**Kick-off: stone-cutting robot arm with wire saw**

Sculpture studios and stone yards rough out marble blocks by hand or on fixed saws. They want a jointed robot arm that carries a diamond wire saw and sweeps the straight wire along curved surfaces. We plan 30 a year.

**Work**
- Payload at the tool flange 185 kg, saw included. Reach 2.8 m from the vertical axis to the wrist centre.
- Blocks stand up to 2.0 m high, with their centre 2.0 m from the arm's axis. The wire must pass level over the top.
- One cut goes 700 mm deep into stone 750 mm wide.
- The arm swings through at least 300°.
- Roughing stays within 5 mm of the drawn surface.

**Fixed by others**
- Wire: endless, 9 mm over the beads, at least 20 m/s, held at 1.5 to 2.5 kN. Loop lengths vary by ±25 mm.
- Tool flange to ISO 9409-1-160. The saw must come off and another tool go on without a fitter.
- Supplies: our existing drive cabinet on 400 V three-phase, air at 6 bar, water at 2.5 bar and no more than 40 L/min.
- Concrete floor. The hall crane lifts 3 t, and the finished machine must hang on it.

**Surroundings**
Water and stone slurry all day, hosed down each evening. ISO 10218-1 applies; people must be able to move the arm with the drives dead.

**Money and means**
Material and bought parts should stay under €110,000 a machine, and tooling under €120,000 in all. We are a machine builder with a small foundry. We have no plate rolls and no gear grinder.

# The design

**A level wire over a two-metre block**

The saw has to reach round the stone, so it becomes a C-frame with the wire across its mouth. Two tip pulleys stand 1,680 mm apart and the wire runs 1,155 mm below the flange axis. In the middle, the lowest thing above it is a corner of the tool changer, 375 mm below that axis, which leaves about 780 mm of depth. Over the edges of a 750 mm stone the frame leaves about 740 mm. The legs lean outward; 700 mm above the wire they are still about 870 mm apart.

To lay the wire over the tallest block, the flange axis must be 2.0 + 1.155 = 3.16 m up. The wire's plane is 507 mm ahead of the wrist centre, so the wrist stands 1.49 m out. My shoulder is 320 mm out and 780 mm above the base's feet. Bolted to the floor, it would be hypot(1.17, 2.38) = 2.65 m from the wrist, and the links span only 2.48 m. On an 800 mm pedestal the distance is 1.96 m, so the pedestal stays.

The links are 1,075 mm for the lower arm and 1,392.5 mm for the forearm, which lies 200 mm above the elbow axis and so spans 1,407 mm. The lower arm leans to 85° at most, which puts the farthest wrist centre at 2,798 mm.

**Holding the arm up**

I estimate the saw with its changer at 165 kg. With the lower arm leaning 50° and the forearm out, the weight asks about 10,600 Nm of axis 2. Through a 242.73 reducer that is 44 Nm at the motor, and the 6 kW frame gives 34 Nm continuously. The shoulder needs help.

A counterweight on a 0.6 m lever would need about 1,200 kg to return 5,400 Nm at 50°. The machine would then weigh about 3.3 t, too much for the crane. I use three nested springs in a cylinder behind the frame, pulling on the lower arm 260 mm from its axis. At 50° they give 22.6 kN × 0.239 m = 5,400 Nm, and at 85° 33.8 kN × 0.254 m = 8,600 Nm. The drive is left with about 5,200 Nm at 50° and, by my estimate, about 5,600 Nm near 30°. The reducer is rated at 5,400 Nm for life and 13,500 Nm to start and stop.

Axis 3 has no balancer. The saw alone, taken at the wire's plane, asks 165 × 9.81 × 1.90 = 3,080 Nm; with the forearm's own weight I expect about 5,000 Nm. The motor gives 34 × 270 = 9,200 Nm. The reducer's life rating is 4,000 Nm and its peak 10,000 Nm. It carries the load but lives shorter: (4,000/5,000)^(10/3) is about half the rated hours at equal speed. A larger reducer would add weight at the elbow, which axis 2 cannot spare.

Axis 1 carries no weight about its own axis. Its 3,100 Nm, or 7,750 Nm at peak, mainly accelerate the arm. Just past ±170° a lug on the frame is stopped by a pivoted steel plate in a pocket of the base.

The lower arm is a cored iron casting with a nominal 14 mm wall. Even 20 kNm gives only some 15 MPa in its middle, so the foundry sets the wall and strength does not.

**A wrist with its own motors**

Motors at the elbow could drive the wrist through nested shafts, but those would run the whole forearm and fill the cables' way. I put motors 5 and 6 in the wrist instead. Their 19 kg cost axis 3 about 210 Nm.

Axes 4 and 5 are each rated at 1,200 Nm; their motors give 24 × 52.6 = 1,260 Nm and 11.5 × 135.4 = 1,560 Nm. That holds 165 kg at 0.74 m. Axis 6 is rated at 800 Nm, which allows the saw's centre of mass 0.49 m off its axis. I expect less than 0.4 m, which puts axis 5, and axis 4 with the wrist bent, at about 1,040 Nm. The forearm tube turns in two angular contact bearings, of 140 and 120 mm bore.

Gear play shows at the wire. With 0.06 mm in the last mesh, axis 4 lets it move 0.06/138 × 1,155 = 0.5 mm and axis 5 about 0.8 mm. Hobbed teeth distort in hardening, so the spur gears go out to be ground and then run on fixed centres.

**Keeping the wire tight**

The drive pulley carries the wire at a radius of 115 mm. A 7.5 kW motor at 2,080 rpm gives 25 m/s and 35/0.115 = 300 N of pull.

A screw tensioner would slacken as the wire stretches. A pneumatic cylinder of 100 mm bore at 1.5 bar pushes one upper pulley with 1,180 N. The wire leaves that pulley at an angle, so 0.56 of its tension acts along the stroke, and the tension is 2.1 kN. The 125 mm stroke takes up more than 30 mm of loop length either way. The cylinder lies 108 mm in front of the wire, so the pulley's carriage runs on two ball rails that take the 127 Nm.

The frame is two 12 mm aluminium plates on 50 mm spacers, with the pulleys between them and wire guards along the legs. A bought changer couples power, air and water, so the saw comes off on command.

**Lines and slurry**

The motor harness, the saw's service line and its water hose rise through a pipe in axis 1 and cross the lower arm in a loop. A 100 N retractor holds the loop and pays out the 500 mm that axis 3 takes. Saw power, air and water run outside the forearm in a 58 mm conduit, hung from a spring reel on a mast. Lip seals and O-rings close the joints, and the motors are IP67. The forearm has an open hand hole for the cables; a sealed bulkhead keeps its water out of the wrist and four holes drain it. A pocket in the frame holds the measuring board and six brake release buttons under a screwed lid.

The buttons take their 24 V from the cabinet, which may be dead when someone has to move the arm. Each machine therefore comes with a fused hand battery of 24 V and 7 Ah, kept on its charger beside the cabinet. Its plug fits the base's signal socket once the cabinet's plug is out, and feeds only the brakes' supply. With the cabinet's commands gone, a brake opens only while its button is pressed. All six together draw 5 A, or 2.5 Ah in half an hour.

Water goes to two jets of 15 L/min and to the saw motor's jacket at 4 L/min. The jacket's branch has no valve, and a flow switch stops the saw.

**What thirty a year pays for**

Dies would eat the tooling money, so housings and links are sand cast, in ductile iron or, for the gear and cable covers, aluminium. Only seats are machined, with 3 mm of stock. Axes 1 to 3 use the same type of motor, and the two forearm extenders share one pattern. Without plate rolls, the pedestal's 12 mm cone is spun in one piece. Flat parts are laser cut, saw plates routed, pulleys and axles turned. Reducers, motors, bearings, changer and rail guides are bought.

**Putting it together**

The pedestal is welded and anchored. Frame, first reducer and base go on it as one unit, then the lower arm. The springs are closed in a press before the balancer is hung and pinned. The elbow is built with its tube and gears, then come the extenders and the wrist. The saw is built on its rear plate: pulleys, wire, front plate, axles, tensioner. For service, the wrist draws off forward to free motor 5's plug.

**Check**

- Payload 185 kg: axes 2 and 3 carry it, axes 4 to 6 are still open. With the full 185 kg, axis 3 runs about a third over its life rating, at 5,000 + 20 × 9.81 × 1.90 = 5,370 Nm, and axis 2 about an eighth over near 30°; both are within peak. The ratings hold at 15 rpm, and axis 3 still reaches its rated hours at a mean 15 × (4,000/5,370)^(10/3) = 5.6 rpm. That would sweep the wire along at 1.1 m/s, far faster than it cuts stone, and axis 2 has more in hand. Axes 4 and 5 would each take 1,040 × 185/165 = 1,170 of their 1,200 Nm and axis 6 185 × 9.81 × 0.4 = 730 of its 800 Nm, too close to call before the centre of mass is known.
- Reach 2.8 m: 2,798 mm, met to the decimal asked.
- 2.0 m block: met, 1.96 m needed of 2.48 m.
- Cut 700 deep, 750 wide: met, about 740 mm over the stone's edges and 870 mm between the legs.
- Swing 300°: met, 340°.
- Within 5 mm: not shown. 25 N across the middle of the wire bows it 25 × 1,680/(4 × 2,100) = 5 mm, so the feed's limit has to be worked out, then tested.
- Wire 20 m/s, 1.5 to 2.5 kN, ±25 mm: met, at 25 m/s, over 30 mm and 2.1 kN in mid-stroke. With a loop 25 mm short, 1,180/0.52 + 300 N passes the 2.5 kN, so the regulator must then be set lower.
- Flange: met, eleven M12 and a 12 mm pin hole on 160 mm. Tool change: missed. The changer couples and parts on command, but the parked saw needs a stand. Its place within the arm's reach, its hold on the saw and a switch that lets the changer open only when the saw sits in it have to be worked out.
- Water 40 L/min: met, 34; the hose's loss at 2.5 bar is still to be counted. Air: met, 1.5 of 6 bar at the cylinder. Cabinet: not shown; its drives must be checked against six arm motors and the saw's 7.5 kW.
- Crane 3 t: weight met, 2,270 kg estimated. Slinging is missed, as the frame's M16 lifting threads are too small for the whole machine. Before release it needs lifting points sized for its final weight and the slings' angles, then a test lift.
- Slurry and hosing: to be tested.
- Concrete floor: not shown. The pull on the twelve M20 anchors in an emergency stop has to be worked out, and the floor's strength asked of the buyer.
- Moving the arm with drives dead: met only with the hand battery when the cabinet gives the release buttons no 24 V; the ISO 10218-1 assessment is to be done with the cabinet. The battery can't be plugged in beside the cabinet, so a stop still sets the brakes. Arm and saw must be slung or propped before any brake but axis 1's is let go, or they drop. Before axis 2's, the lower arm must also be tied down: at 85° with the forearm up it weighs in with (10,600 − 5,000) × sin 85°/sin 50° = 7,300 Nm against the springs' 8,600 Nm, and can fly up.
- Cost: not costed. Quotes must be summed against €110,000 and €120,000 before release. Sand casting, the common motor type and the shared pattern serve it.

Other weak spots: the balancer springs work near 850 MPa by estimate and must be peened and preset by their maker; their fatigue life is yet to be calculated. The stop plate may bend in a full-speed crash and is then replaced. That it still stops the loaded arm, as ISO 10218-1 asks, must first be shown from the arm's energy. The saw's centre of mass must be weighed before axes 4 to 6 are released. The model still has only the M16 lifting threads and lacks the hand battery and the stand for the parked saw.

design.py (build123d, millimetres) builds the pieces and their assembly, and ends with product, the parts list, where each made piece names the folder of its shop programs. Part 1 of 7:

FILE: design.py
"""Six-axis arm of 185 kg and 2.8 m on a conical pedestal, carrying a C-frame diamond wire saw for stone.

Each link is drawn in its own frame: x forward, y to the robot's left, z up, the origin on its axis.
A spot across an axis is (y, z) for "X", (x, z) for "Y" and (x, y) for "Z". A corner of an outline or of a
turned profile may carry a third number: its radius, or its chamfer if negative.
"""
import math
from collections import defaultdict, namedtuple
from functools import cache

from build123d import *


def polar(r, angle, centre=(0, 0)):
    return centre[0] + r * math.cos(math.radians(angle)), centre[1] + r * math.sin(math.radians(angle))


def circle_of(count, pcd, centre=(0, 0), first=0):
    return [polar(pcd / 2, first + 360 * k / count, centre) for k in range(count)]


def box(u0, u1, v0, v1, radius=0):
    return [(u0, v0, radius), (u1, v0, radius), (u1, v1, radius), (u0, v1, radius)]


def square(side, radius=0, centre=(0, 0)):
    return box(centre[0] - side / 2, centre[0] + side / 2, centre[1] - side / 2, centre[1] + side / 2, radius)


def heading(a, b):
    return math.degrees(math.atan2(b[1] - a[1], b[0] - a[0]))


def wrap(circles, grow=0):
    """The outline of a band laid counter-clockwise round circles (u, v, r)."""
    leave = [heading(a, b) - math.degrees(math.acos((a[2] - b[2]) / math.dist(a[:2], b[:2]))) for a, b in zip(circles, circles[1:] + circles[:1])]
    corners = []
    for k, (u, v, r) in enumerate(circles):
        swing = (leave[k] - leave[k - 1]) % 360
        parts = 1 + int(swing / 130)
        step = swing / parts
        corners += [(*polar((r + grow) / math.cos(math.radians(step / 2)), leave[k - 1] + step * (i + 0.5), (u, v)), r + grow) for i in range(parts)]
    return corners


# ---------------------------------------------------------------- axes
PEDESTAL_H = 800
SHOULDER = (320, 780)
LOWER_ARM = 1075
ELBOW_OFFSET = 200
FOREARM = 1392.5
FLANGE = 200
POSE = (45, 50, -31, -20, -38, 19)
RANGES = ((-170, 170), (-65, 85), (-180, 70), (-300, 300), (-120, 120), (-360, 360))

# ---------------------------------------------------------------- materials
IRON, CAST_ALU, ALU, SHEET_ALU, BRONZE, RUBBER, LAMINATE = "ductile iron", "aluminium A356", "aluminium 6061-T6", "aluminium 5052-H32", "phosphor bronze", "rubber NBR", "FR4"
STEEL, C45, GEAR_STEEL, ALLOY_STEEL, SPRING_STEEL, STAINLESS = "mild steel S235", "steel C45", "case-hardening steel 16MnCr5", "alloy steel 42CrMo4", "spring steel", "stainless steel 304"

# ---------------------------------------------------------------- fits and threads
STOCK = 3  # on cast faces that are machined
SLIP = 0.06  # pilots and sliding fits, off the shaft
WIDE_SLIP = 0.2  # pilots over 300, and plain caps
TIGHT = 0.04  # press fits
N7, M5 = -0.03, 0.012  # bearing seats in housings and on shafts
LEAD = 0.8  # lead-in chamfers
RING_LEAD = {"lead": 1.5, "ramp": 30}  # lead-in of a bore that a reducer's O-ring enters
END_FLOAT = 0.3  # of a shaft between two opposed NJ bearings
BOND = 0.05  # glue line
MARK_D, MARK_DEPTH = 4, 3  # zero marks: one on each link of an axis, in line at its zero
PITCH = {3: 0.5, 4: 0.7, 5: 0.8, 6: 1, 8: 1.25, 10: 1.5, 12: 1.75, 16: 2, 20: 2.5, 24: 3}
CLEAR = {3: 3.4, 4: 4.5, 5: 5.5, 6: 6.6, 8: 9, 10: 11, 12: 13, 16: 17, 20: 22, 24: 26}
HEAD = {3: 5.5, 4: 7, 5: 8.5, 6: 10, 8: 13, 10: 16, 12: 18, 16: 24}
GASKET_T, GASKET_GAP = 0.5, 0.4  # flat gaskets, free and squeezed
SQUEEZE = 0.2  # of an O-ring's cord
COVER_O_RING, TILT_O_RING, LID_O_RING, PIPE_O_RING = (355, 3.53), (89.5, 3), (113, 3), (133, 3)  # bore and cord
BULKHEAD_O_RING = (145, 3)
DIAMOND_GRIP, DIAMOND_PLAY = 0.025, 0.02  # on a diamond pin's shank and off its head
PAIR_ZONE, JOINT_ZONE, TOOL_ZONE = 0.045, 0.02, 0.03  # positions: of two dowel holes, and of dowel hole and pilot at the wrist's joint and the tool flange
G_QUARTER, G_HALF = (13.16, 1.337), (20.96, 1.814)  # ISO 228 oil plugs: diameter, pitch

# ---------------------------------------------------------------- bought drives
# split: the rotor's share of the stator's diameter; stack, brake, wall, lid: where the iron ends, and where the brake, the rear bearing and the cover begin
Motor = namedtuple("Motor", "side corner length flange pcd screw spigot shaft nose socket split stack brake wall lid")
BIG_MOTOR = Motor(165, 40, 290, 16, 200, 10, 95, 30, 30, 20, 0.56, 151, 180, 220, 255)
MID_MOTOR = Motor(145, 34, 245, 13, 175, 8, 95, 30, 30, 20, 0.64, 141, 160, 194, 216)
SMALL_MOTOR = Motor(100, 30, 200, 13, 115, 8, 60, 30, 18, 20, 0.62, 115, 134, 160, 176)
LONG_MOTOR = SMALL_MOTOR._replace(length=240, stack=155, brake=174, wall=200, lid=216)  # of axis 5, inside the forearm: the same frame with a longer stack
# Each pinion's shank is drawn to the floor of its socket by a stud in the rotor's own thread, so that no force passes the motor's bearings; a screw then takes the stud's place.
SOCKET_DEPTH, SOCKET_GRIP, DRAW_SCREW, DRAW_THREAD = 26, 0.025, 6, 18  # the fit takes 13 kN to draw and holds 125 Nm
INPUT_GEAR_SEAT = 41  # of the screw's head, from the socket's floor
Reducer = namedtuple("Reducer", "ratio out_d lip carrier race length bore hollow crank_r sun_d body_d flange_d flange spigot_d end o_ring pcd count screw")
REDUCER_1 = Reducer(191.35, 340, 6, 44, 24, 108, 360, 138, 118, 166, 470, 544, (60, 115), 386, 130, (380.6, 3.53), 505, 16, 12)
REDUCER_2 = Reducer(242.73, 335, 34, 60, 18, 120, 320, 0, 80, 36, 350, 400, (64, 104), 349, 124, (339.3, 5.7), 376, 32, 12)
REDUCER_3 = Reducer(270.176, 270, 34, 58, 16, 110, 262, 0, 68, 30, 284, 330, (44, 84), 282, 110, (276, 3.53), 306, 24, 12)
REDUCER_6 = Reducer(125.8, 154, 27, 45, 10, 82, 150, 0, 38, 20, 168, 200, (45, 71), 170, 82, (164.7, 3.53), 185, 18, 8)
CENTRE_GEAR_D, PINION_1_D, CENTRE_GEAR_RATIO = 270, 39, 6.75
BEARINGS = {"NJ204": (20, 47, 14), "NJ205": (25, 52, 15), "6205": (25, 52, 15), "BS2-2208": (40, 80, 28), "61920": (100, 140, 20), "71924": (120, 165, 22), "71928": (140, 190, 24)}
NEEDLE_BEARING, PINION_JOURNAL = (17, 25, 16), 16.98  # NK 17/16, and the ground journal that its needles run on
DRAIN_1 = (0, 17)  # in the case of reducer 1, just over its seal

# ---------------------------------------------------------------- pedestal
CONE_TOP_R, CONE_FOOT_R, CONE_WALL = 528, 658, 12
TOP_PLATE_T, FLOOR_RING_T = 30, 25
SKIM, FOOT_SEAT_D = 2, 180  # the seats of the base's feet are faced after welding
CONE_TOP = PEDESTAL_H + SKIM - TOP_PLATE_T
FLOOR_RING_D, FLOOR_RING_BORE = 1430, 1000
ANCHORS = circle_of(12, 1374, first=15)
RIB_COUNT, RIB_T = 6, 15
CONE_H = CONE_TOP - FLOOR_RING_T
CONE_SLOPE = (CONE_FOOT_R - CONE_TOP_R) / CONE_H
CONE_LIP_D = 940

# ---------------------------------------------------------------- base and axis 1
BASE_HALF, BASE_WALL, BASE_FOOT, BASE_TOP = 340, 18, 12, 230
BASE_BOLTS = [(275, 270), (-255, -270), (275, -270), (-255, 270)]  # M24; the first two have locating sleeves
BOLT_SEAT = 46
SLEEVE_D, SLEEVE_L = 35, 18
BASE_HOOD = [(-262, BASE_FOOT), (-262, 100), (-352, 228, 50), (-642, 228, 22), (-563.4, BASE_FOOT)]
PANEL_TILT = -20
PANEL_FACE, PANEL_MID, PANEL_T = -527, 318, 3  # in the frame that leans with the rear wall
PANEL_SCREWS = [(y, PANEL_MID + z) for y in (-235, 0, 235) for z in (-66, 66)]
SOCKETS = [(135, PANEL_MID + 15), (25, PANEL_MID - 15), (-70, PANEL_MID), (-170, PANEL_MID - 15)]  # power, signals, the saw's current and air, water
POWER_CUT_OUT, POWER_HOLES = box(-56, 56, -17.5, 17.5, 2), [(u, v) for u in (-65, 65) for v in (-16, 16)]  # rectangular connector of size 24B, EN 175301-801
POWER_SCREWS = [(SOCKETS[0][0] + u, SOCKETS[0][1] + v) for u, v in POWER_HOLES]
POWER_FLANGE_T, POWER_PLUG_L, PLUG_L = 4, 100, 66
SOCKET_D = 40
EARTH_AT, TERMINAL_T = (105, PANEL_MID - 28), 1.5
BASE_EARTHS, PEDESTAL_EARTH = [(-480, 70), (-330, 70)], (-230, -400)  # for the earth lead, and the strap from base to pedestal
CARRIER_1_SCREWS = circle_of(12, 250, first=15)
CARRIER_1_SEAT = 195
PIPE_D, PIPE_SCREWS = 130, circle_of(4, 160, first=45)
PIPE_RING, PIPE_LAND = 9, (190, 232)  # levels of its O-ring and of the lip seal's land
POINTER_AT, POINTER_SEAT = (-198, 222), 190
STOP_PIVOT, STOP_Y, STOP_T = (65, 75), 292, 20
STOP_PIN = [(30, 48, 12), (112, 48, 12), (20, 300, 40), (23, 358, 10), (-65, 332, 10), (-58, 312, 10), (-30, 287, 30), (-8, 150, 60)]
STOP_SWING, STOP_PLAY = 9, 1  # the frame's lug tips the pin from one wall of its pocket to the other; its side play
STOP_SCREW, STOP_SCREW_SEAT = (16, 50, 12, 18), 328  # ISO 7379: shoulder and its length, thread and its length
STOP_LUG, STOP_LUG_W = [(-262, 419), (-318, 419), (-318, 318), (-288, 318), (-288, 346), (-262, 346)], 36
STOP_DRAIN = (68, 42)

# ---------------------------------------------------------------- frame and axis 2
SKIRT_R, SKIRT_FACE, DECK_UNDER, DECK, DECK_PAD = 282, 345, 405, 444, 450
MOTOR_1_SPIN = 54
MOTOR_1 = polar((CENTRE_GEAR_D + PINION_1_D + 1) / 2, MOTOR_1_SPIN + 90)
RING_R, COVER_SEAT, CASE_2_SEAT, OUTPUT_2 = 270, -8, -62, -166
COVER_R, COVER_RIM, MOTOR_2_FACE = 219, 8, 85
COVER_SCREWS = circle_of(20, 392)
COVER_PLUGS = [polar(158, 34), polar(150, 268)]
COVER_SMALL_PLUGS = [polar(152, 77)]
PLUG_SEAT = 44
BOARD_BOX = [(92, 487, 14), (150, 487, 14), (150, 452, 12), (325, 452, 14), (325, 550, 22), (172, 550, 14), (172, 625, 28), (92, 625, 14)]
BOARD_ROOM = [(109, 504, 4), (167, 504, 6), (167, 466, 4), (306, 466, 4), (306, 532, 4), (155, 532, -3), (155, 608, 4), (109, 608, 4)]
BOARD_FACE, BOARD_COVER_T = 112, 3
BOARD_COVER_SCREWS = [(101, 497), (159, 461), (315, 462), (314, 539), (163, 594), (101, 616)]
MEASURING_BOARD, MEASURING_BOARD_AT = (128, 60), (238, 498)
BRAKE_BOARD, BRAKE_BOARD_AT = (40, 96), (132, 556)
BOARD_T, BOARD_GAP = 1.6, 14
BUTTONS = [(x, z) for z in (-14, 0, 14) for x in (-8, 8)]
CABINET_PLUG, BATTERY_PLUG, RESOLVER_PLUGS = (-50, 24), (-34, 24), [(17 * k - 47.5, -24) for k in range(6)]  # first pins on the measuring board
SUPPLY_PLUG, BRAKES_PLUG = (-3.96, 41), (-13.75, -35)  # and on the back of the brake board
BUTTON_LID_SCREWS = [(BRAKE_BOARD_AT[0] + x, BRAKE_BOARD_AT[1] + z) for x in (-17, 17) for z in (-55, 55)]
BATTERY_AT, BATTERY_SCREWS = (228, 508), [(168, 508), (288, 508)]
FORK_LIFT_HOLES = [(85, 424), (-120, 424)]
DECK_SIDE, LIFTING_BOSS = 286, polar(266, 68, SHOULDER)
DECK_PLUG, LEVEL_PLUG = (-170, -60), (0, 392)  # oil of axis 1
COLUMN_BACK, COLUMN_WALL, LEAD_WAY, LEAD_WAY_D = 88, 18, (-75, 520), 50  # way of the leads to the boards
BOARD_LEADS = [(12, -9, -9), (12, -9, 9), (14, 9, 9), (13, 9, -9)]  # to the base, the junction, motor 1 and motor 2: diameter, place in the grommet
TROUGH_FLOOR, CLAMP_AT, CLAMP_SPIN, CLAMP_LIFT = 448, (175, -285), -35, 15  # the harness's clamp
CLAMP_SCREWS = circle_of(2, 104, CLAMP_AT, 90 + CLAMP_SPIN)
LINES = [(24, 23), (20, -1), (16, -21), (12, -37)]  # harness, the saw's service line, its water hose, resolvers and brakes: diameter, place across the clamp

# ---------------------------------------------------------------- lower arm
ARM_WALL, HUB_R, HEAD_R = 14, 200, 186
ARM_ROWS = [  # z, rear x, front x, outer y, inner y, chamfer of the inner front edge
    (0, -186, 190, -300, -172, 16), (120, -172, 212, -328, -170, 30), (230, -140, 226, -348, -170, 52), (330, -140, 226, -385, -170, 62),
    (450, -160, 218, -402, -170, 56), (570, -170, 210, -404, -180, 44), (660, -192, 204, -400, -193, 28), (760, -230, 200, -390, -208, 18),
    (900, -238, 202, -366, -226, 16), (1000, -212, 198, -334, -232, 16), (1075, -176, 176, -298, -233, 16)]
ARM_CORE = (120, 955)  # levels between which the core follows the skin
OUTPUT_2_SCREWS = circle_of(20, 300, first=9)
ARM_FLANGE_T = 25
OUTPUT_3 = -235
OUTPUT_3_SCREWS = [polar(r, group + step * (k - (n - 1) / 2)) for group in (30, 150, 270) for r, n, step in ((120, 5, 10), (100, 4, 12), (80, 2, 15)) for k in range(n)]
ARM_HOLE, ARM_HOLE_D = (30, 500), 84
OUTLET, OUTLET_D = Pos(20, -213.7, 800) * Rot(-82, 0, 0), 100  # of the harness, square to the inner wall
DAMPER, DAMPER_T, DAMPER_INSERT = (40, 36), 40, 12
DAMPERS_2, DAMPER_2_SEAT = [(polar(296, 90 + a), 90 + a) for a in (-22, 22)], -158
DAMPERS_3, DAMPER_3_SEAT = [(polar(216, 230 + a, (0, LOWER_ARM)), 230 + a) for a in (-10, 10)], -216
ABUTMENT_H = 36  # of the iron behind each damper
LOOP_Y, LOOP_LANES = -280, (0, -24, 22, -42)  # plane of the lines' loop in the arm, and each line's place across it
LOOP_TOP, LOOP_BIGHT = (19, 750, 131), (-40, 460, 72)  # centres and radii of its two bends
ARM_CLAMP_AT, RETRACTOR_AT = (LOOP_BIGHT[0] - LOOP_BIGHT[2], 720), (LOOP_BIGHT[0], 300)
ARM_CLAMP_SCREWS, RETRACTOR_SCREWS = circle_of(2, 44, ARM_CLAMP_AT), circle_of(2, 44, RETRACTOR_AT)
LOOP_PAD, ARM_CLAMP_SEAT, RETRACTOR_SEAT = -334, -387, -362  # pads inside the outer wall, and the screws' seats outside it

# ---------------------------------------------------------------- balancer
BALANCER_Y, BALANCER_PIVOT, LEVER = -250, (-500, 675), 260
LUG = polar(LEVER, heading(SHOULDER, BALANCER_PIVOT))
LUG_GAP, LUG_OUT = 23, 46
BARREL_R, BARREL_BORE_R, BARREL_REAR, BARREL_FRONT, BARREL_FLOOR = 146, 136, -160, 460, 435
SEAT_T, PILOT_H, SPRING_PLAY = 6, 8, 1.5  # the spring seat; the depth of the grooves that centre both ends of each spring, and their play a side
SPRING_SEAT = BARREL_FLOOR - SEAT_T
BARREL_SCREWS = [polar(152, a + b) for a in (90, 210, 330) for b in (-17, 0, 17)]
END_COVER = [(*polar(172, a + b), 45) for a in (90, 210, 330) for b in (-30, 0, 30)]
END_COVER_T, END_CAP_SCREWS = 12, circle_of(4, 128, first=45)
GUIDE_D, GUIDE_SCREWS = 70, circle_of(4, 96, first=45)
ROD_D, ROD_L, EYE_L, EYE_R, EYE_W, PISTON_T = 50, 616, 85, 52, 40, 25
ROD_THREAD = (24, 3, 24)  # diameter, pitch, length
PISTON_SCREWS = circle_of(4, 29, first=45)
# Hot-coiled bar to EN 13906-1, ends ground, shot-peened and preset. They stand 7 apart and 8 off the barrel, and give 5400 Nm at a lean of 50 degrees.
SPRINGS = {"outer": (256, 24, 7.75, 770), "middle": (194, 19, 10.25, 755), "inner": (142, 14, 14.5, 690)}  # outside diameter, wire, active coils, free length
BALANCER_BEARING_W = BEARINGS["BS2-2208"][2]
EYE_SPACER_SEAT = LUG_GAP + 1.5
EYE_LOCK = (17 - EYE_L, 0)
STUB_SEAT, CHEEK_IN, CHEEK_OUT, PIVOT_BEARING = 160, 167, 224, 177
CRADLE_SCREWS, CRADLE_DOWELS = ([(x, BALANCER_Y + y) for x in rows for y in (-115, 115)] for rows in ((-440, -290), (-365,)))  # at full lean a rear screw holds 33 kN, a dowel 15
CRADLE_DOWEL, CRADLE_TOE = (16, 40), -262
CRADLE_SEAT = 474

# ---------------------------------------------------------------- elbow and axis 4
Gear = namedtuple("Gear", "module teeth shift")
BACKLASH = 0.03  # off each gear's ground teeth; the centres are fixed, bored within 0.02 from the covers' dowels
GEAR_SEAT = BEARINGS["NJ205"][1] + N7
TUBE_WHEEL, LAY_PINION, LAY_WHEEL, MOTOR_PINION = Gear(3, 92, -0.3), Gear(3, 14, 0.3), Gear(1.5, 112, -0.3), Gear(1.5, 14, 0.3)
TILT_WHEEL, MIDDLE_PINION, MIDDLE_WHEEL, CROSS_PINION = Gear(3, 64, -0.3), Gear(3, 15, 0.3), Gear(2, 102, -0.3), Gear(2, 15, 0.3)
BEVEL_WHEEL, BEVEL_PINION = Gear(2, 56, -0.35), Gear(2, 12, 0.35)


def centres(a, b):
    return a.module * (a.teeth + b.teeth) / 2


def tip_r(gear):
    return gear.module * (gear.teeth / 2 + 1 + gear.shift)


TUBE_AXIS = (0, ELBOW_OFFSET)
MOTOR_3_FACE, CASE_3_SEAT, DRUM_R, DRUM_RIM = -65, -151, 182, -222
DRUM_FACE, DRUM_PLUG, DRUM_VENT = -70, (-18, -98), (108, 50)
HOUSING_R, HOUSING_FRONT = 115, 140
MOTOR_4, MOTOR_4_FACE = (215, ELBOW_OFFSET), -190
LAY_REACH, PINION_REACH = centres(TUBE_WHEEL, LAY_PINION), centres(LAY_WHEEL, MOTOR_PINION)
LAY_AXIS = polar(LAY_REACH, -math.degrees(math.acos((MOTOR_4[0] ** 2 + LAY_REACH ** 2 - PINION_REACH ** 2) / (2 * MOTOR_4[0] * LAY_REACH))), TUBE_AXIS)
GEAR_CASE = [(*TUBE_AXIS, 170), (*LAY_AXIS, 115), (212, 208, 96)]  # shaped round these gears
CASE_FLOOR, CASE_SPLIT, CASE_BACK, LAY_FRONT, LAY_REAR, TUBE_TAIL = -216, -255, -356, -231, -311, -392
CASE_SCREWS, CASE_SEATS = ([polar(GEAR_CASE[k][2] - inset, a, GEAR_CASE[k]) for k, a in ((0, 75), (0, 120), (0, 165), (0, 210), (0, 255), (1, 275), (1, 322), (2, 5), (2, 65))]
                           for inset in (11, 7))  # the screws' seats run out at the cover's edge
CASE_DOWELS = [polar(159, 142, TUBE_AXIS), polar(104, 298, LAY_AXIS)]
CASE_RIDGE, CASE_SIDE_PLUG, CASE_SIDE_SEAT = [(-42, 348), (116, 324), (116, 386, 16), (-42, 386, 16)], (-235, 108), 275  # the ridge runs on over the cover
FRONT_BEARING, PINION_BEARING = 95, -312
TUBE_FACE, EXTENDER_L, TUBE_R, TUBE_BORE_R, JOINT_R, JOINT_T, JOINT_PILOT = 520, 250, 80, 69, 104, 25, 150
JOINT_SCREWS, JOINT_DOWEL, JOINT_RECESS = circle_of(12, 184, first=15), [(0, 92)], 5
JOINT_FACES = [TUBE_FACE + k * EXTENDER_L for k in range(3)]  # two extenders lie between tube and wrist
HAND_HOLE = box(228, 332, -28, 28, 27)
# A bulkhead in the tube's flange keeps what enters at the hand hole out of the wrist, and holes just behind it let it out again
BULKHEAD_T, BULKHEAD_SUNK, BULKHEAD_HOLE, BULKHEAD_GRIP = 10, 15, 40, 0.08
TUBE_DRAIN, TUBE_DRAIN_D = (TUBE_FACE - 35, 0), 10
Key = namedtuple("Key", "width height start end shaft_r sunk")  # DIN 6885 A
TUBE_KEY, LAY_KEY = Key(28, 16, -295, -239, 52.5, 10), Key(8, 7, -306, -281, 15, 4)
MIDDLE_KEY, BEVEL_KEY, DRIVE_KEY = Key(10, 8, 188, 208, 17, 5), Key(6, 6, 12, 37, 11, 3.5), Key(8, 7, -16, 16, 14, 4)
TUBE_GRIP, MIDDLE_GRIP = 0.09, 0.06  # tube wheel and middle wheel are shrunk on, and hold the peak torque without their keys

# ---------------------------------------------------------------- dress pack
TOP_PAD = 332
MAST_Y, MAST_T, MAST_FOOT_T = 44, 12, 10
MAST_SCREWS = [(x, y) for x in (-168, -92) for y in (-20, 72)]
MAST_BASE = TOP_PAD + MAST_FOOT_T
MAST = [(-182, MAST_BASE), (-132, MAST_BASE), (-132, 378, 60), (48, 760, 300), (170, 862, 60), (232, 880, 14), (220, 912, 14), (165, 892, 100), (0, 785, 260), (-202, 420, 40), (-182, 376, 20)]
REEL_SCREWS, REEL_AT, REEL_Y = [(208, 891), (184, 882)], (252, 822), 82
HANGER, HANGER_L = Pos(573, REEL_Y, 647) * Rot(0, -140, 0), 298
CONDUIT_SLEEVE = Pos(800, 55, 647) * Rot(0, 0, -6) * Rot(0, 101, 0)
BRACKET_SCREWS = [(x, y) for x in (20, 120) for y in (-45, 75)]
BRACKET_T, FITTING_FOOT = 6, 7
VALVE_SCREWS = [(200, 20), (350, 20)]
HOLDER_SCREWS = [(50, 20), (150, 20)]
CONDUIT_D = 58
JUNCTION_PLATE_SCREWS = [(15, -125), (65, -125)]
JUNCTION_SCREWS = [(15, -240), (65, -240)]
JUNCTION_AT, JUNCTION_PLATE_T = (-22, -188), 6
CLIP_SCREW, CLIP_Z = (128, 110), 6
WRIST_LEADS = [(11, 7), (9, -7)]  # to motors 5 and 6: diameter, height in the clip
TAIL_BORE = 70

# ---------------------------------------------------------------- wrist, from its centre
WRIST_FACE, WRIST_FLANGE_L = JOINT_FACES[-1] - FOREARM, 36
FORK_GAP, LEFT_FACE, RIGHT_FACE, CHEEK_BEARING, CHEEK_BOSS = 103, 138, -172, 115, 135
MIDDLE_AXIS = (-centres(TILT_WHEEL, MIDDLE_PINION), 0)
CROSS_AXIS = (MIDDLE_AXIS[0] - centres(MIDDLE_WHEEL, CROSS_PINION), 0)
CROSS_BEARING, BEVEL_BACK = -RIGHT_FACE - BEARINGS["NJ205"][2], 40
BEVEL_WHEEL_FACE, BEVEL_PINION_FACE = 11.7, 41  # from the cones' apex
RETAINER_D, RETAINER_T, RETAINER_SCREWS = 84, 3, circle_of(3, 68)
MOTOR_5_FACE, MOTOR_6_FACE = -330, 60
MOTOR_SOCKET = (15, 1, 11)  # on motors 5 and 6: thread, pitch, height
LEFT_CHEEK = [(5, 0, 114), (-218, 0, 127)]
RIGHT_CHEEK = [(0, 0, 128), (*MIDDLE_AXIS, 138), (-245, 0, 92), (*MIDDLE_AXIS, 138)]
LEFT_SCREWS = [(x, s * z) for x, z in ((79, 74), (-108, 111), (-222, 118)) for s in (1, -1)] + [(-336, 0)]
RIGHT_SCREWS = [(x, s * z) for x, z in ((102, 59), (8, 117), (-118, 128), (-250, 87)) for s in (1, -1)] + [(-327, 0)]
RIGHT_SEATS = [polar(4.5, heading(MIDDLE_AXIS, spot), spot) for spot in RIGHT_SCREWS]  # they run out at the cover's edge
RIGHT_DOWELS = [(-55, 121), (-190, -110)]
CABLE_COVER_FACE, WRIST_COVER_FACE = LEFT_FACE + GASKET_GAP, RIGHT_FACE - GASKET_GAP
CABLE_COVER_TOP, GEAR_COVER_TOP, MIDDLE_OUTER = 170, -226, 210
LID_FACE, LID_D, LID_SCREWS, LID_BEARING = 120, 118, circle_of(4, 132, first=45), 100
CABLE_WINDOW = (-222, 90)
NECK_DRAIN, NECK_UNDER = (-222, 0), -115  # at the lowest place of the wrist's neck
ROOT_X, ROOT_RELIEF, PAD_T = -160, 112, 8
ROOT_POST, ROOT_POST_FACE = (-92, 100), -152
EAR_FACE, EAR_SEAT, CASE_6_SEAT, OUTPUT_6 = 101, 97, 105, 176
TILT_SCREWS, TILT_SCREW_SEAT, TRUNNION_SCREWS, TRUNNION_SEAT = circle_of(8, 72), 157, circle_of(6, 78), 131
TILT_DOWELS, TILT_DOWEL = circle_of(4, 40, first=22.5), (12, 40)
DISC_SCREWS = [polar(61, group + a) for group in (30, 150, 270) for a in (-30, -10, 10, 30)]
DISC_SEAT = 187
TILT_R, TILT_PLUG = 100, (76, 0)
TOOL_HOLES = circle_of(12, 160, first=90)  # ISO 9409-1-160-11-M12: the first is the dowel's
TOOL_SCREWS = TOOL_HOLES[1::2]
TOOL_DOWEL, TOOL_SCREW_SUNK = 12, 15

# ---------------------------------------------------------------- saw, from the tool flange
SPOOL_L, ADAPTER_T, CHANGER_SPLIT = 120, 30, 215
CHANGER_AT, CHANGER_R = (0, -175), 145
MASTER_SCREWS = [polar(110, a, CHANGER_AT) for a in (10, 170, 240, 300)]
CHANGER_SCREWS = circle_of(6, 240, CHANGER_AT)
MASTER_DOWELS, CHANGER_DOWELS = [polar(110, 270, CHANGER_AT)], circle_of(2, 240, CHANGER_AT, 30)
SAW_BACK, PLATE_T, SAW_GAP = 270, 12, 50
GAP_BACK, GAP_FRONT, SAW_FRONT, WIRE_X = SAW_BACK + PLATE_T, SAW_BACK + PLATE_T + SAW_GAP, SAW_BACK + 2 * PLATE_T + SAW_GAP, SAW_BACK + PLATE_T + SAW_GAP / 2
TIPS, TENSION_AT, DRIVE_AT = [(840, -1012), (-840, -1012)], (450, -145), (-470, -195)
TIP_R, UPPER_R, WIRE_D, BEAD_PITCH = 143, 115, 9, 25  # to the wire's middle
HUB_W, RIM_W, LINER_W, LINER_T = 40, 34, 18, 11
HUB_LIP = 3  # holds an idler's spacers on centre until its axle is in
WEB_T, RIM_DEPTH = 10, 27  # of the pulleys
DRIVE_SPIGOT, DRIVE_FLANGE, DRIVE_GRIP, DRIVE_SCREWS = 48, 92, 0.025, circle_of(6, 68, first=30)
EYES = [(338, 32), (-338, 32)]
HALF_FRAME = [(222, -305, 30), (442, -458, 60), (781, -1110, 92), (973, -1110, 92)]
HALF_TOP = [(440, 2, 60), (338, 80, 30), (236, 2, 60)]
SAW_OUTLINE = HALF_FRAME + [(662, 2, 90)] + HALF_TOP + [(-y, z, r) for y, z, r in HALF_TOP[::-1]] + [(-536, 2, 110)] + [(-y, z, r) for y, z, r in HALF_FRAME[::-1]]
LEG_POCKETS = [
    [(418, -349), (570, -336), (497, -468)], [(600, -332), (520, -470), (660, -458)], [(498, -492), (660, -481), (579, -620)], [(683, -487), (600, -622), (740, -611)],
    [(579, -642), (727, -631), (659, -763)], [(755, -627), (677, -765), (817, -754)], [(656, -786), (764, -776), (709, -876)], [(800, -772), (736, -878), (850, -868)]]
POCKET_DEPTH, POCKET_R = 9, 9
SIGHT_WINDOW = [(-582, -250, 12), (-618, -326, 12), (-544, -326, 12)]
LEG_SCREWS = [(335, -362), (460, -455), (544, -609), (691, -877), (781, -772), (741, -624), (673, -474), (582, -340), (245, -290)]
LEG_SPACER = [(222, -305), (442, -458, 60), (684, -918, 8), (716, -880, 100), (790, -850, 100), (862, -846, 8), (616, -326, 20), (420, -326, 60), (380, -300, 30), (330, -300, 30), (300, -272, 20), (222, -272, 8)]
SPACER_WINDOWS = [
    [(352, -336), (550, -336), (630, -376), (666, -462), (500, -462), (352, -382)], [(462, -474), (658, -474), (724, -614), (560, -614)],
    [(542, -626), (726, -626), (806, -758), (611, -758)], [(617, -770), (764, -770), (830, -836), (668, -864)]]
RIBS_Y, RIB_SCREWS_Z = (-180, 180), (-283, -125)
CORNER_SPACER, CORNER_SCREWS = [(580, 2, 3), (662, 2, 90), (683, -73, 3), (660, -79, 3), (644, -22, 66), (580, -22, 3)], [(604, -11), (664, -54)]
FRAME_SCREWS = [(s * y, z) for s in (1, -1) for y, z in LEG_SCREWS] + [(y, z) for y in RIBS_Y for z in RIB_SCREWS_Z] + CORNER_SCREWS
LEG_DOWELS = [(290, -310), (828, -800)]
FRAME_DOWELS = [(s * y, z) for s in (1, -1) for y, z in LEG_DOWELS]
BLANKED_HOLES = [(36, -272), (6, -257), (-140, -255), (-274, -143)]
SPARE_HOLES = [(338, -328), (-333, -201), (-326, -75)]
AXLE_D, AXLE_SCREWS = 25, circle_of(4, 50, first=45)
CAP_D, CAP_SCREWS = 70, circle_of(8, 96)
SAW_MOTOR_SCREWS, SAW_MOTOR_PILOT, SAW_MOTOR_FLANGE = circle_of(4, 165, first=45), 110, 18
SLOT, SLOT_FRAME_T = (348, 557, 40), 12
TENSION_TRAVEL, KNUCKLE_L, KNUCKLE_H = (-60, 65), 65, 40
SLOT_SCREWS = [(y, TENSION_AT[1] + z) for y in (322, 387, 452.5, 518, 583) for z in (-43, 43)]
RAIL, RAIL_BLOCK, RAIL_Z = (220, 20, 17.5), (77, 44, 30), 42  # profile rails of size 20 behind the slot, and their blocks: length, width, height
RAIL_HOLES, BLOCK_HOLES = [(60 * k - 90, 0) for k in range(4)], [(u, v) for u in (-18, 18) for v in (-16, 16)]
CARRIAGE_D, CARRIAGE_T, ROD_NUT_H = 136, 14, 10
ROD_END = (TENSION_AT[0] - KNUCKLE_L - 12, TENSION_AT[0] - KNUCKLE_L + 28)  # the 40 mm thread of an ISO 15552 rod, under nut and knuckle
CYLINDER_X, CYLINDER_Y, CYLINDER_SIDE = 415, (-55, 208), 110  # ISO 15552, bore 100, stroke 125
CYLINDER_SCREWS = [(y, TENSION_AT[1] + z) for y in (-82, 235) for z in (-38, 38)]
REGULATOR_SCREWS, AIR_VALVE_SCREWS = [(125, -52), (215, -52)], [(-75, -232), (25, -232)]
GUARD_TOPS, GUARD_LEANS = [(766, -298), (-686, -317)], (18.6, 25.2)
GUARD_L, GUARD_T, GUARD_BEND, GUARD_LEGS = 765, 2, 16, (52, 104)
GUARD_SCREWS = [(20, 39), (280, 58), (540, 76)]  # along the guard, in from its web
NOZZLE_AT, NOZZLE_DIP, NOZZLE_TOE = (775, -980), 26, 10  # each jet meets the wire a quarter of the way along its span
NOZZLE_SCREWS = circle_of(2, 40, NOZZLE_AT, 90 + NOZZLE_DIP)
HOSE_CLIPS, HOSE_LINE, HOSE_LIFT = [(560, -477), (700, -772)], (12, 14), 26  # screws; the hose's diameter, its place beside them and its height
JACKET_PORT, PORT_LIFT, FLOW_SWITCH_AT = 88, 50, (-275, DRIVE_AT[1])  # the saw motor's water ports, from its axis and from the rear plate
FLOW_SWITCH_SCREWS = circle_of(2, 56, FLOW_SWITCH_AT, 90)
SENSOR_AT, SENSOR_SEAT = (CYLINDER_X - 16, 146), TENSION_AT[1] + 53.5  # over the piston at the end of its stroke


# ================================================================ sketches and features
UNIT = {"X": Vector(1, 0, 0), "Y": Vector(0, 1, 0), "Z": Vector(0, 0, 1)}
CUT, MIDDLE = Mode.SUBTRACT, ((0, 0),)


def point(axis, level, spot=(0, 0)):
    u, v = spot[:2]
    return Vector({"X": (level, u, v), "Y": (u, level, v), "Z": (u, v, level)}[axis])


def seat(way, level, spot=(0, 0), spin=0):
    """The place of a piece whose z points that way ("+X" to "-Z")."""
    axis = way[1]
    return Location(Plane(point(axis, level, spot), point(axis, 0, (1, 0)), UNIT[axis] * int(way[0] + "1"))) * Rot(0, 0, spin)


def strokes(corners):
    """A closed outline as lines (from, to) and arcs (from, through, to)."""
    turns = []
    for before, corner, after in zip(corners[-1:] + corners[:-1], corners, corners[1:] + corners[:1]):
        here, size = Vector(*corner[:2]), corner[2] if len(corner) > 2 else 0
        back, on = (Vector(*before[:2]) - here).normalized(), (Vector(*after[:2]) - here).normalized()
        half = math.radians(back.get_angle(on)) / 2
        reach = size / math.tan(half) if size > 0 else -size
        crown = [here + (back + on).normalized() * (size / math.sin(half) - size)] if size > 0 else []
        turns.append([(p.X, p.Y) for p in ([here + back * reach, *crown, here + on * reach] if size else [here])])
    out = []
    for turn_, following in zip(turns, turns[1:] + turns[:1]):
        out += [turn_] * (len(turn_) > 1) + [[turn_[-1], following[0]]] * (math.dist(turn_[-1], following[0]) > 1e-5)
    return out


def face_of(corners, lay):
    return Face(Wire([(Edge.make_line if len(s) == 2 else Edge.make_three_point_arc)(*map(lay, s)) for s in strokes(corners)]))


def sketch(axis, level, corners):
    return face_of(corners, lambda spot: point(axis, level, spot))


def pad(axis, start, end, corners, edge=0, first_edge=0, mode=Mode.ADD):
    """Extrudes an outline from start to end, and rounds its rim at the end (edge) and at the start (first_edge)."""
    with BuildPart() as block:
        extrude(sketch(axis, start, corners), abs(end - start), dir=UNIT[axis] * math.copysign(1, end - start))
        for level, radius in ((end, edge), (start, first_edge)):
            if radius:
                fillet(block.faces().sort_by(getattr(Axis, axis))[-(level == max(start, end))].edges(), radius)
    add(block.part, mode=mode)


def revolved(axis, profile, spots):
    with BuildPart() as body:
        revolve(face_of(profile, lambda p: point(axis, p[1], polar(p[0], 263))), getattr(Axis, axis))
    return [Pos(point(axis, 0, spot)) * body.part.solid() for spot in spots]


def turn(axis, profile, spots=MIDDLE, mode=Mode.ADD):
    """Revolves a profile of (radius, level) about the axis through each spot."""
    add(revolved(axis, profile, spots), mode=mode)


def boss(axis, start, end, d, spots=MIDDLE, edge=0, bore=0, flare=0, mode=Mode.ADD):
    turn(axis, [(bore / 2, start), (d / 2 + flare, start), (d / 2, end, edge), (bore / 2, end)], spots, mode)


def blend(radius):
    """Fillets the edges where the last feature met the body."""
    fillet(edges(Select.NEW), radius)


def eased(rows, count):
    """Rows at even steps, on curves that pass through the given ones without overshoot."""
    rates = [[(q - p) / (b[0] - a[0]) for p, q in zip(a, b)] for a, b in zip(rows, rows[1:])]
    slopes = [rates[0], *([2 * p * q / (p + q) if p * q > 0 else 0 for p, q in zip(a, b)] for a, b in zip(rates, rates[1:])), rates[-1]]
    out = []
    for i in range(count):
        level = rows[0][0] + (rows[-1][0] - rows[0][0]) * i / (count - 1)
        k = max(k for k in range(len(rows) - 1) if rows[k][0] <= level)
        h = rows[k + 1][0] - rows[k][0]
        t = (level - rows[k][0]) / h
        out.append([(1 + 2 * t) * (1 - t) ** 2 * a + t * (1 - t) ** 2 * h * p + t * t * (3 - 2 * t) * b + t * t * (t - 1) * h * q for a, b, p, q in zip(rows[k], rows[k + 1], slopes[k], slopes[k + 1])])
    return out


# Machined features. The tool enters at start and stops at end; tilt leans the feature's frame about y.
Flat = namedtuple("Flat", "axis start end corners tilt", defaults=[0])
Bore = namedtuple("Bore", "axis start end d spots cored lead island tilt ramp", defaults=[MIDDLE, 0, 0, 0, 0, 45])
Drilled = namedtuple("Drilled", "axis start end d spots reamed through tilt", defaults=[MIDDLE, False, True, 0])
Tapped = namedtuple("Tapped", "axis start end d spots through pitch tilt", defaults=[MIDDLE, False, 0, 0])


def pitch_of(hole):
    return hole.pitch or PITCH[hole.d]


def tap_drill(hole):
    return round(hole.d - pitch_of(hole) + 0.001, 1)


def drilled_end(hole):
    return hole.end + (0 if hole.through else math.copysign(2.5 * pitch_of(hole), hole.end - hole.start))


def dowel_holes(axis, start, end, d, spots):
    return Drilled(axis, start, end, d, spots, reamed=True, through=False)


def plug_hole(axis, start, end, thread, spots):
    return Tapped(axis, start, end, thread[0], spots, through=True, pitch=thread[1])


def zero_mark(way, face, spot):
    """In a cast face that looks that way."""
    out = int(way[0] + "1")
    return Drilled(way[1], face + out, face - out * MARK_DEPTH, MARK_D, [spot], through=False)


def ring_groove(way, face, size, spot=(0, 0)):
    """The groove of an O-ring in a face that looks that way."""
    bore, cord = size
    return Bore(way[1], face, face - int(way[0] + "1") * round((1 - SQUEEZE) * cord, 1), bore + 2 * round(1.4 * cord, 1), [spot], island=bore)


def machine(cuts):
    """Takes the listed faces, seats and holes out of the piece that is being built."""
    chips = []
    for cut in cuts:
        inward, lean = math.copysign(1, cut.end - cut.start), Rot(0, cut.tilt, 0)
        if isinstance(cut, Flat):
            chips.append(lean * Solid.extrude(sketch(cut.axis, cut.start, cut.corners), UNIT[cut.axis] * (cut.end - cut.start)))
            continue
        r = cut.d / 2
        if isinstance(cut, Bore):
            mouth = [(r + cut.lead, cut.start), (r, cut.start + inward * cut.lead / math.tan(math.radians(cut.ramp)))] if cut.lead else [(r, cut.start)]
            profile = [(cut.island / 2, cut.start), *mouth, (r, cut.end), (cut.island / 2, cut.end)]
        elif isinstance(cut, Tapped) and not cut.through:
            profile = [(0, cut.start), (r, cut.start), (r, cut.end), (tap_drill(cut) / 2, cut.end), (tap_drill(cut) / 2, drilled_end(cut)), (0, drilled_end(cut))]
        else:
            profile = box(0, r, cut.start, cut.end)
        chips += [lean * hole for hole in revolved(cut.axis, profile, cut.spots)]
    if chips:
        add(chips, mode=CUT)


def shifted(spots, by):
    return [(s[0] + by[0], s[1] + by[1], *s[2:]) for s in spots]


def motor_screws(motor, centre=(0, 0), spin=0):
    return circle_of(4, motor.pcd, centre, 45 + spin)


def case_screws(reducer, centre=(0, 0)):
    return circle_of(reducer.count, reducer.pcd, centre, 180 / reducer.count)


def board_screws(size, centre=(0, 0)):
    return [(centre[0] + a * (size[0] / 2 - 5), centre[1] + b * (size[1] / 2 - 5)) for a in (-1, 1) for b in (-1, 1)]


def motor_seat(motor, axis, face, wall, spot=(0, 0), spin=0):
    """The pilot bore through a wall (negative against the axis) and the four tapped holes of a motor."""
    return [Bore(axis, face, face + wall, motor.spigot, [spot], motor.spigot - 2 * STOCK, LEAD), Tapped(axis, face, face + math.copysign(motor.screw + 6, wall), motor.screw, motor_screws(motor, spot, spin))]


def flank(gear, teeth, top):
    """One flank of a 20 degree involute tooth from root to top: (radius, degrees from the tooth's middle)."""
    pitch_r, pressure = gear.module * teeth / 2, math.radians(20)
    base_r, root_r = pitch_r * math.cos(pressure), pitch_r - gear.module * (1.25 - gear.shift)

    def involute(r):
        angle = math.acos(min(base_r / r, 1))
        return math.tan(angle) - angle

    thick = gear.module * (math.pi / 2 + 2 * gear.shift * math.tan(pressure)) - BACKLASH
    low = max(base_r, root_r)
    radii = [root_r] * (root_r < base_r) + [low + (pitch_r + top - low) * (k / 4) ** 1.5 for k in range(5)]
    return [(r, math.degrees(thick / (2 * pitch_r) + involute(pitch_r) - involute(r))) for r in radii]


def root_r(gear):
    return tip_r(gear) - 2.25 * gear.module


def toothed_rim(gear, level):
    """The sketch of a spur gear's teeth about the z axis; a tooth points along x."""
    step, side, rim = 360 / gear.teeth, flank(gear, gear.teeth, gear.module * (1 + gear.shift)), []
    for k in range(gear.teeth):
        up, down = ([Vector(*polar(r, k * step + way * a), level) for r, a in side] for way in (-1, 1))
        for p in (up, down):
            rim += [Edge.make_three_point_arc(p[-5], p[-2], p[-1])] + [Edge.make_line(*p[:2])] * (len(side) > 5)
        rim += [Edge.make_line(up[-1], down[-1]), Edge.make_line(down[0], (*polar(side[0][0], (k + 1) * step - side[0][1]), level))]
    return Face(Wire.combine(rim)[0], [Wire.make_circle(root_r(gear) - 1, Plane.XY.offset(level))])


def key_seat(key):
    """The milled seat of a key in a shaft along z; the key lies on the x side."""
    return Flat("X", key.shaft_r + 0.5, key.shaft_r - key.sunk, box(-key.width / 2, key.width / 2, key.start, key.end, key.width / 2))


def keyway_top(key):
    return key.shaft_r - key.sunk + key.height + 0.3


def cut_keyway(key, start, end):
    pad("Z", start, end, box(0, keyway_top(key), -key.width / 2, key.width / 2), mode=CUT)


# ================================================================ pedestal
def cone_inside(depth):
    return CONE_TOP_R + depth * CONE_SLOPE - CONE_WALL * math.hypot(1, CONE_SLOPE)


CONE_RIM = (CONE_FOOT_R - CONE_WALL * CONE_SLOPE ** 2 / math.hypot(1, CONE_SLOPE), CONE_H - CONE_WALL * CONE_SLOPE / math.hypot(1, CONE_SLOPE))


def make_pedestal_cone():
    """Mouth up. Spun in one piece, where a boiler shop would roll and seam it"""
    with BuildPart() as p:
        turn("Z", [(CONE_LIP_D / 2, 0), (CONE_TOP_R, 0), CONE_RIM, (cone_inside(CONE_H), CONE_H), (cone_inside(CONE_WALL), CONE_WALL), (CONE_LIP_D / 2, CONE_WALL)])
    return p.part


TOP_PLATE_BORE = 360
TOP_PLATE_CUTS = [Bore("Z", 0, -SKIM, FOOT_SEAT_D, BASE_BOLTS), Bore("Z", -SKIM, -SKIM - 6, SLEEVE_D, BASE_BOLTS[:2], lead=LEAD)]

TOP_PLATE_HOLES = [Tapped("Z", -SKIM, -TOP_PLATE_T, 24, BASE_BOLTS, through=True), Tapped("Z", 0, -18, 8, [PEDESTAL_EARTH])]


def make_pedestal_top():
    with BuildPart() as p:
        boss("Z", -TOP_PLATE_T, 0, 2 * CONE_TOP_R, bore=TOP_PLATE_BORE)
        machine(TOP_PLATE_CUTS + TOP_PLATE_HOLES)
    return p.part


def make_floor_ring():
    with BuildPart() as p:
        boss("Z", 0, FLOOR_RING_T, FLOOR_RING_D, bore=FLOOR_RING_BORE)
        boss("Z", 0, FLOOR_RING_T, CLEAR[20], ANCHORS, mode=CUT)
    return p.part


def make_pedestal_rib():
    with BuildPart() as p:
        pad("Z", -RIB_T / 2, RIB_T / 2, [(330, 0), (CONE_LIP_D / 2 - 15, 0), (CONE_LIP_D / 2 - 15, 30, 10), (cone_inside(30) - 0.1, 30), (cone_inside(CONE_H - 20) - 0.1, CONE_H - 20),
                                         (cone_inside(CONE_H) - 20, CONE_H), (FLOOR_RING_BORE / 2 + 20, CONE_H), (420, 160, 200)])
    return p.part


SLEEVE = [(CLEAR[24] / 2, 0), ((SLEEVE_D - SLIP) / 2, 0, -1), ((SLEEVE_D - SLIP) / 2, SLEEVE_L, -1), (CLEAR[24] / 2, SLEEVE_L)]


def make_locating_sleeve():
    with BuildPart() as p:
        turn("Z", SLEEVE)
    return p.part


# ================================================================ base
def panel_block(start, end, half_w, half_h):
    with BuildPart() as p:
        pad("X", start, end, box(-half_w, half_w, PANEL_MID - half_h, PANEL_MID + half_h, 14))
    return Rot(0, PANEL_TILT, 0) * p.part


@cache
def base_skin():
    with BuildPart() as p:
        pad("Z", BASE_FOOT, 120, [(-400, 2 - BASE_HALF), (350, 2 - BASE_HALF, 30), (350, BASE_HALF - 2, 30), (-400, BASE_HALF - 2)], edge=16)
        pad("Z", BASE_FOOT, 166, [(-400, -232), (402, -232, 190), (402, 232, 190), (-400, 232)], edge=38)
        pad("Y", -BASE_HALF, BASE_HALF, BASE_HOOD, edge=10, first_edge=10)
        turn("Z", [(0, 110), (282, 110), (222, 160, 60), (188, 205, 40), (188, BASE_TOP + STOCK), (0, BASE_TOP + STOCK)])
        pad("Y", 255, BASE_HALF, [(-110, 30), (190, 30), (190, 112), (148, 153, 20), (-50, 153, 20), (-110, 108)], edge=1.5, first_edge=8)  # housing of the stop pin
        blend(12)
        for x, y in BASE_BOLTS:
            pad("Z", -STOCK, 30, box(x - 64, x + 64, y - 60, y + 60, 20))
        add(panel_block(PANEL_FACE + 10, PANEL_FACE - STOCK, 252, 80))
        boss("Z", 110, POINTER_SEAT + STOCK, 64, [POINTER_AT], flare=6)
    return p.part


def stop_pocket():
    """Its upper walls lie along the pin's edges at the two ends of the swing."""
    def wall(a, b, swing, room, levels):
        (x0, z0), (x1, z1) = (polar(math.dist(STOP_PIVOT, c[:2]), heading(STOP_PIVOT, c) - swing, STOP_PIVOT) for c in (a, b))
        return [(x0 + room + (x1 - x0) * (z - z0) / (z1 - z0), z) for z in levels]

    return [*wall(STOP_PIN[0], STOP_PIN[-1], 0, -0.1, (190, 110)), (20, 38, 4), (126, 38, 4), *wall(STOP_PIN[1], STOP_PIN[2], STOP_SWING, 0.1, (125, 190))]


@cache
def base_room():
    inner = BASE_HALF - BASE_WALL - 2
    with BuildPart() as p:
        pad("Z", -40, 120 - BASE_WALL, box(-535, 350 - BASE_WALL, -inner, inner, 20), edge=8)
        pad("Z", -40, 166 - BASE_WALL, [(-420, -214), (384, -214, 172), (384, 214, 172), (-420, 214)], edge=22)
        pad("Y", 1 - inner, inner - 1, [(-284, 40), (-284, 98), (-362, 210, 34), (-616, 210, 10), (-554, 40)], edge=6, first_edge=6)
        turn("Z", [(0, 90), (262, 90), (204, 150, 40), (172, CARRIER_1_SEAT - STOCK, 12), (100 - STOCK, CARRIER_1_SEAT - STOCK), (100 - STOCK, 270), (0, 270)])
        for x, y in BASE_BOLTS:
            pad("Z", -41, 190, box(x - 66, x + 66 + 30 * (x > 0), y - 62 - 30 * (y < 0), y + 62 + 30 * (y > 0), 22), mode=CUT)
        pad("Z", 28, 160, box(-36, 140, 260, BASE_HALF, 16), mode=CUT)
        add(panel_block(PANEL_FACE + 40, PANEL_FACE - 40, 215, 50))
        boss("Z", 260, BOLT_SEAT + STOCK, 88, BASE_BOLTS, edge=8)
        pad("Y", STOP_Y - STOP_PLAY, STOP_Y + STOP_T + STOP_PLAY, stop_pocket())
        for side in (1, -1):
            pad("Z", 240, 222, box(-585, -535, side * 150, side * 360, 12))  # recesses in the hood
    return p.part


BASE_CUTS = [
    Bore("Z", -STOCK, 0, FOOT_SEAT_D, BASE_BOLTS),
    Bore("Z", 0, SLEEVE_L - 5, SLEEVE_D, BASE_BOLTS[:2], lead=LEAD),
    Bore("Z", 0, BOLT_SEAT + STOCK + 1, CLEAR[24], BASE_BOLTS),
    Bore("Z", CARRIER_1_SEAT - STOCK, CARRIER_1_SEAT, 290, cored=190),
    Bore("Z", BASE_TOP + STOCK, BASE_TOP, 384, cored=190),
    Bore("Z", BASE_TOP, CARRIER_1_SEAT - 1, 200, cored=194, lead=LEAD),
    Drilled("Z", BASE_TOP, CARRIER_1_SEAT, CLEAR[16], CARRIER_1_SCREWS),
    Bore("Z", BOLT_SEAT + STOCK, BOLT_SEAT, 66, BASE_BOLTS),
    Bore("Z", POINTER_SEAT + STOCK, POINTER_SEAT, 68, [POINTER_AT]),
    Tapped("Z", POINTER_SEAT, POINTER_SEAT - 22, 12, [POINTER_AT]),
    Flat("X", PANEL_FACE - STOCK, PANEL_FACE, box(-275, 275, PANEL_MID - 100, PANEL_MID + 100, 42), PANEL_TILT),
    Tapped("X", PANEL_FACE, PANEL_FACE + 12, 6, PANEL_SCREWS, tilt=PANEL_TILT),
    Bore("Y", BASE_HALF, STOP_SCREW_SEAT, 26, [STOP_PIVOT]),
    Bore("Y", STOP_SCREW_SEAT, STOP_SCREW_SEAT - STOP_SCREW[1], STOP_SCREW[0], [STOP_PIVOT], lead=LEAD),
    Tapped("Y", STOP_SCREW_SEAT - STOP_SCREW[1], 259, STOP_SCREW[2], [STOP_PIVOT], through=True),
    Drilled("Y", BASE_HALF, STOP_Y + STOP_T, 8, [STOP_DRAIN]),
    Tapped("Z", 120, 110, 10, [(-154, 290)]),
    Tapped("Y", -BASE_HALF, 22 - BASE_HALF, 8, BASE_EARTHS, through=True),
    Tapped("Y", BASE_HALF, BASE_HALF - 12, 10, [(-515, 80), (45, 104)]),
]


def make_base():
    with BuildPart() as p:
        add(base_skin())
        add(base_room(), mode=CUT)
        machine(BASE_CUTS)
    return p.part


def make_connector_plate():
    with BuildPart() as p:
        pad("Z", 0, PANEL_T, box(-250, 250, PANEL_MID - 78, PANEL_MID + 78, 12))
        boss("Z", 0, PANEL_T, CLEAR[6], PANEL_SCREWS, mode=CUT)
        boss("Z", 0, PANEL_T, SOCKET_D + 0.5, SOCKETS[1:], mode=CUT)
        pad("Z", 0, PANEL_T, shifted(POWER_CUT_OUT, SOCKETS[0]), mode=CUT)
        boss("Z", 0, PANEL_T, CLEAR[4], POWER_SCREWS, mode=CUT)
        boss("Z", 0, PANEL_T, CLEAR[8], [EARTH_AT], mode=CUT)
    return p.part


def make_stop_pin():
    with BuildPart() as p:
        pad("Z", 0, STOP_T, STOP_PIN)
        boss("Z", 0, STOP_T, STOP_SCREW[0] + 0.3, [STOP_PIVOT], mode=CUT)
    return p.part


POINTER = [(0, -20), (6, -20, -1), (6, -4), (4.7, -4), (4.7, 0), (30, 0), (30, 12), (6, 82), (0, 82)]  # shows the zero of axis 1


def make_zero_pointer():
    with BuildPart() as p:
        turn("Z", POINTER)
    return p.part


PIPE_PILOT = (REDUCER_1.hollow - SLIP) / 2
PIPE = [(PIPE_D / 2 - 5, -8, -1.5), (90, -8, -LEAD), (90, 0), (PIPE_PILOT, 0),
        (PIPE_PILOT, PIPE_RING - 2.1), (PIPE_O_RING[0] / 2, PIPE_RING - 2.1), (PIPE_O_RING[0] / 2, PIPE_RING + 2.1), (PIPE_PILOT, PIPE_RING + 2.1), (PIPE_PILOT, 16, -LEAD),
        (PIPE_D / 2 + 0.5, 16), (PIPE_D / 2 + 0.5, PIPE_LAND[0]), (PIPE_D / 2, PIPE_LAND[0]), (PIPE_D / 2, PIPE_LAND[1], -1.5), (PIPE_D / 2 - 5, PIPE_LAND[1], -1.5)]
PIPE_CUTS = [Drilled("Z", -8, 0, CLEAR[6], PIPE_SCREWS)]


def make_cable_pipe():
    with BuildPart() as p:
        turn("Z", PIPE)
        machine(PIPE_CUTS)
    return p.part
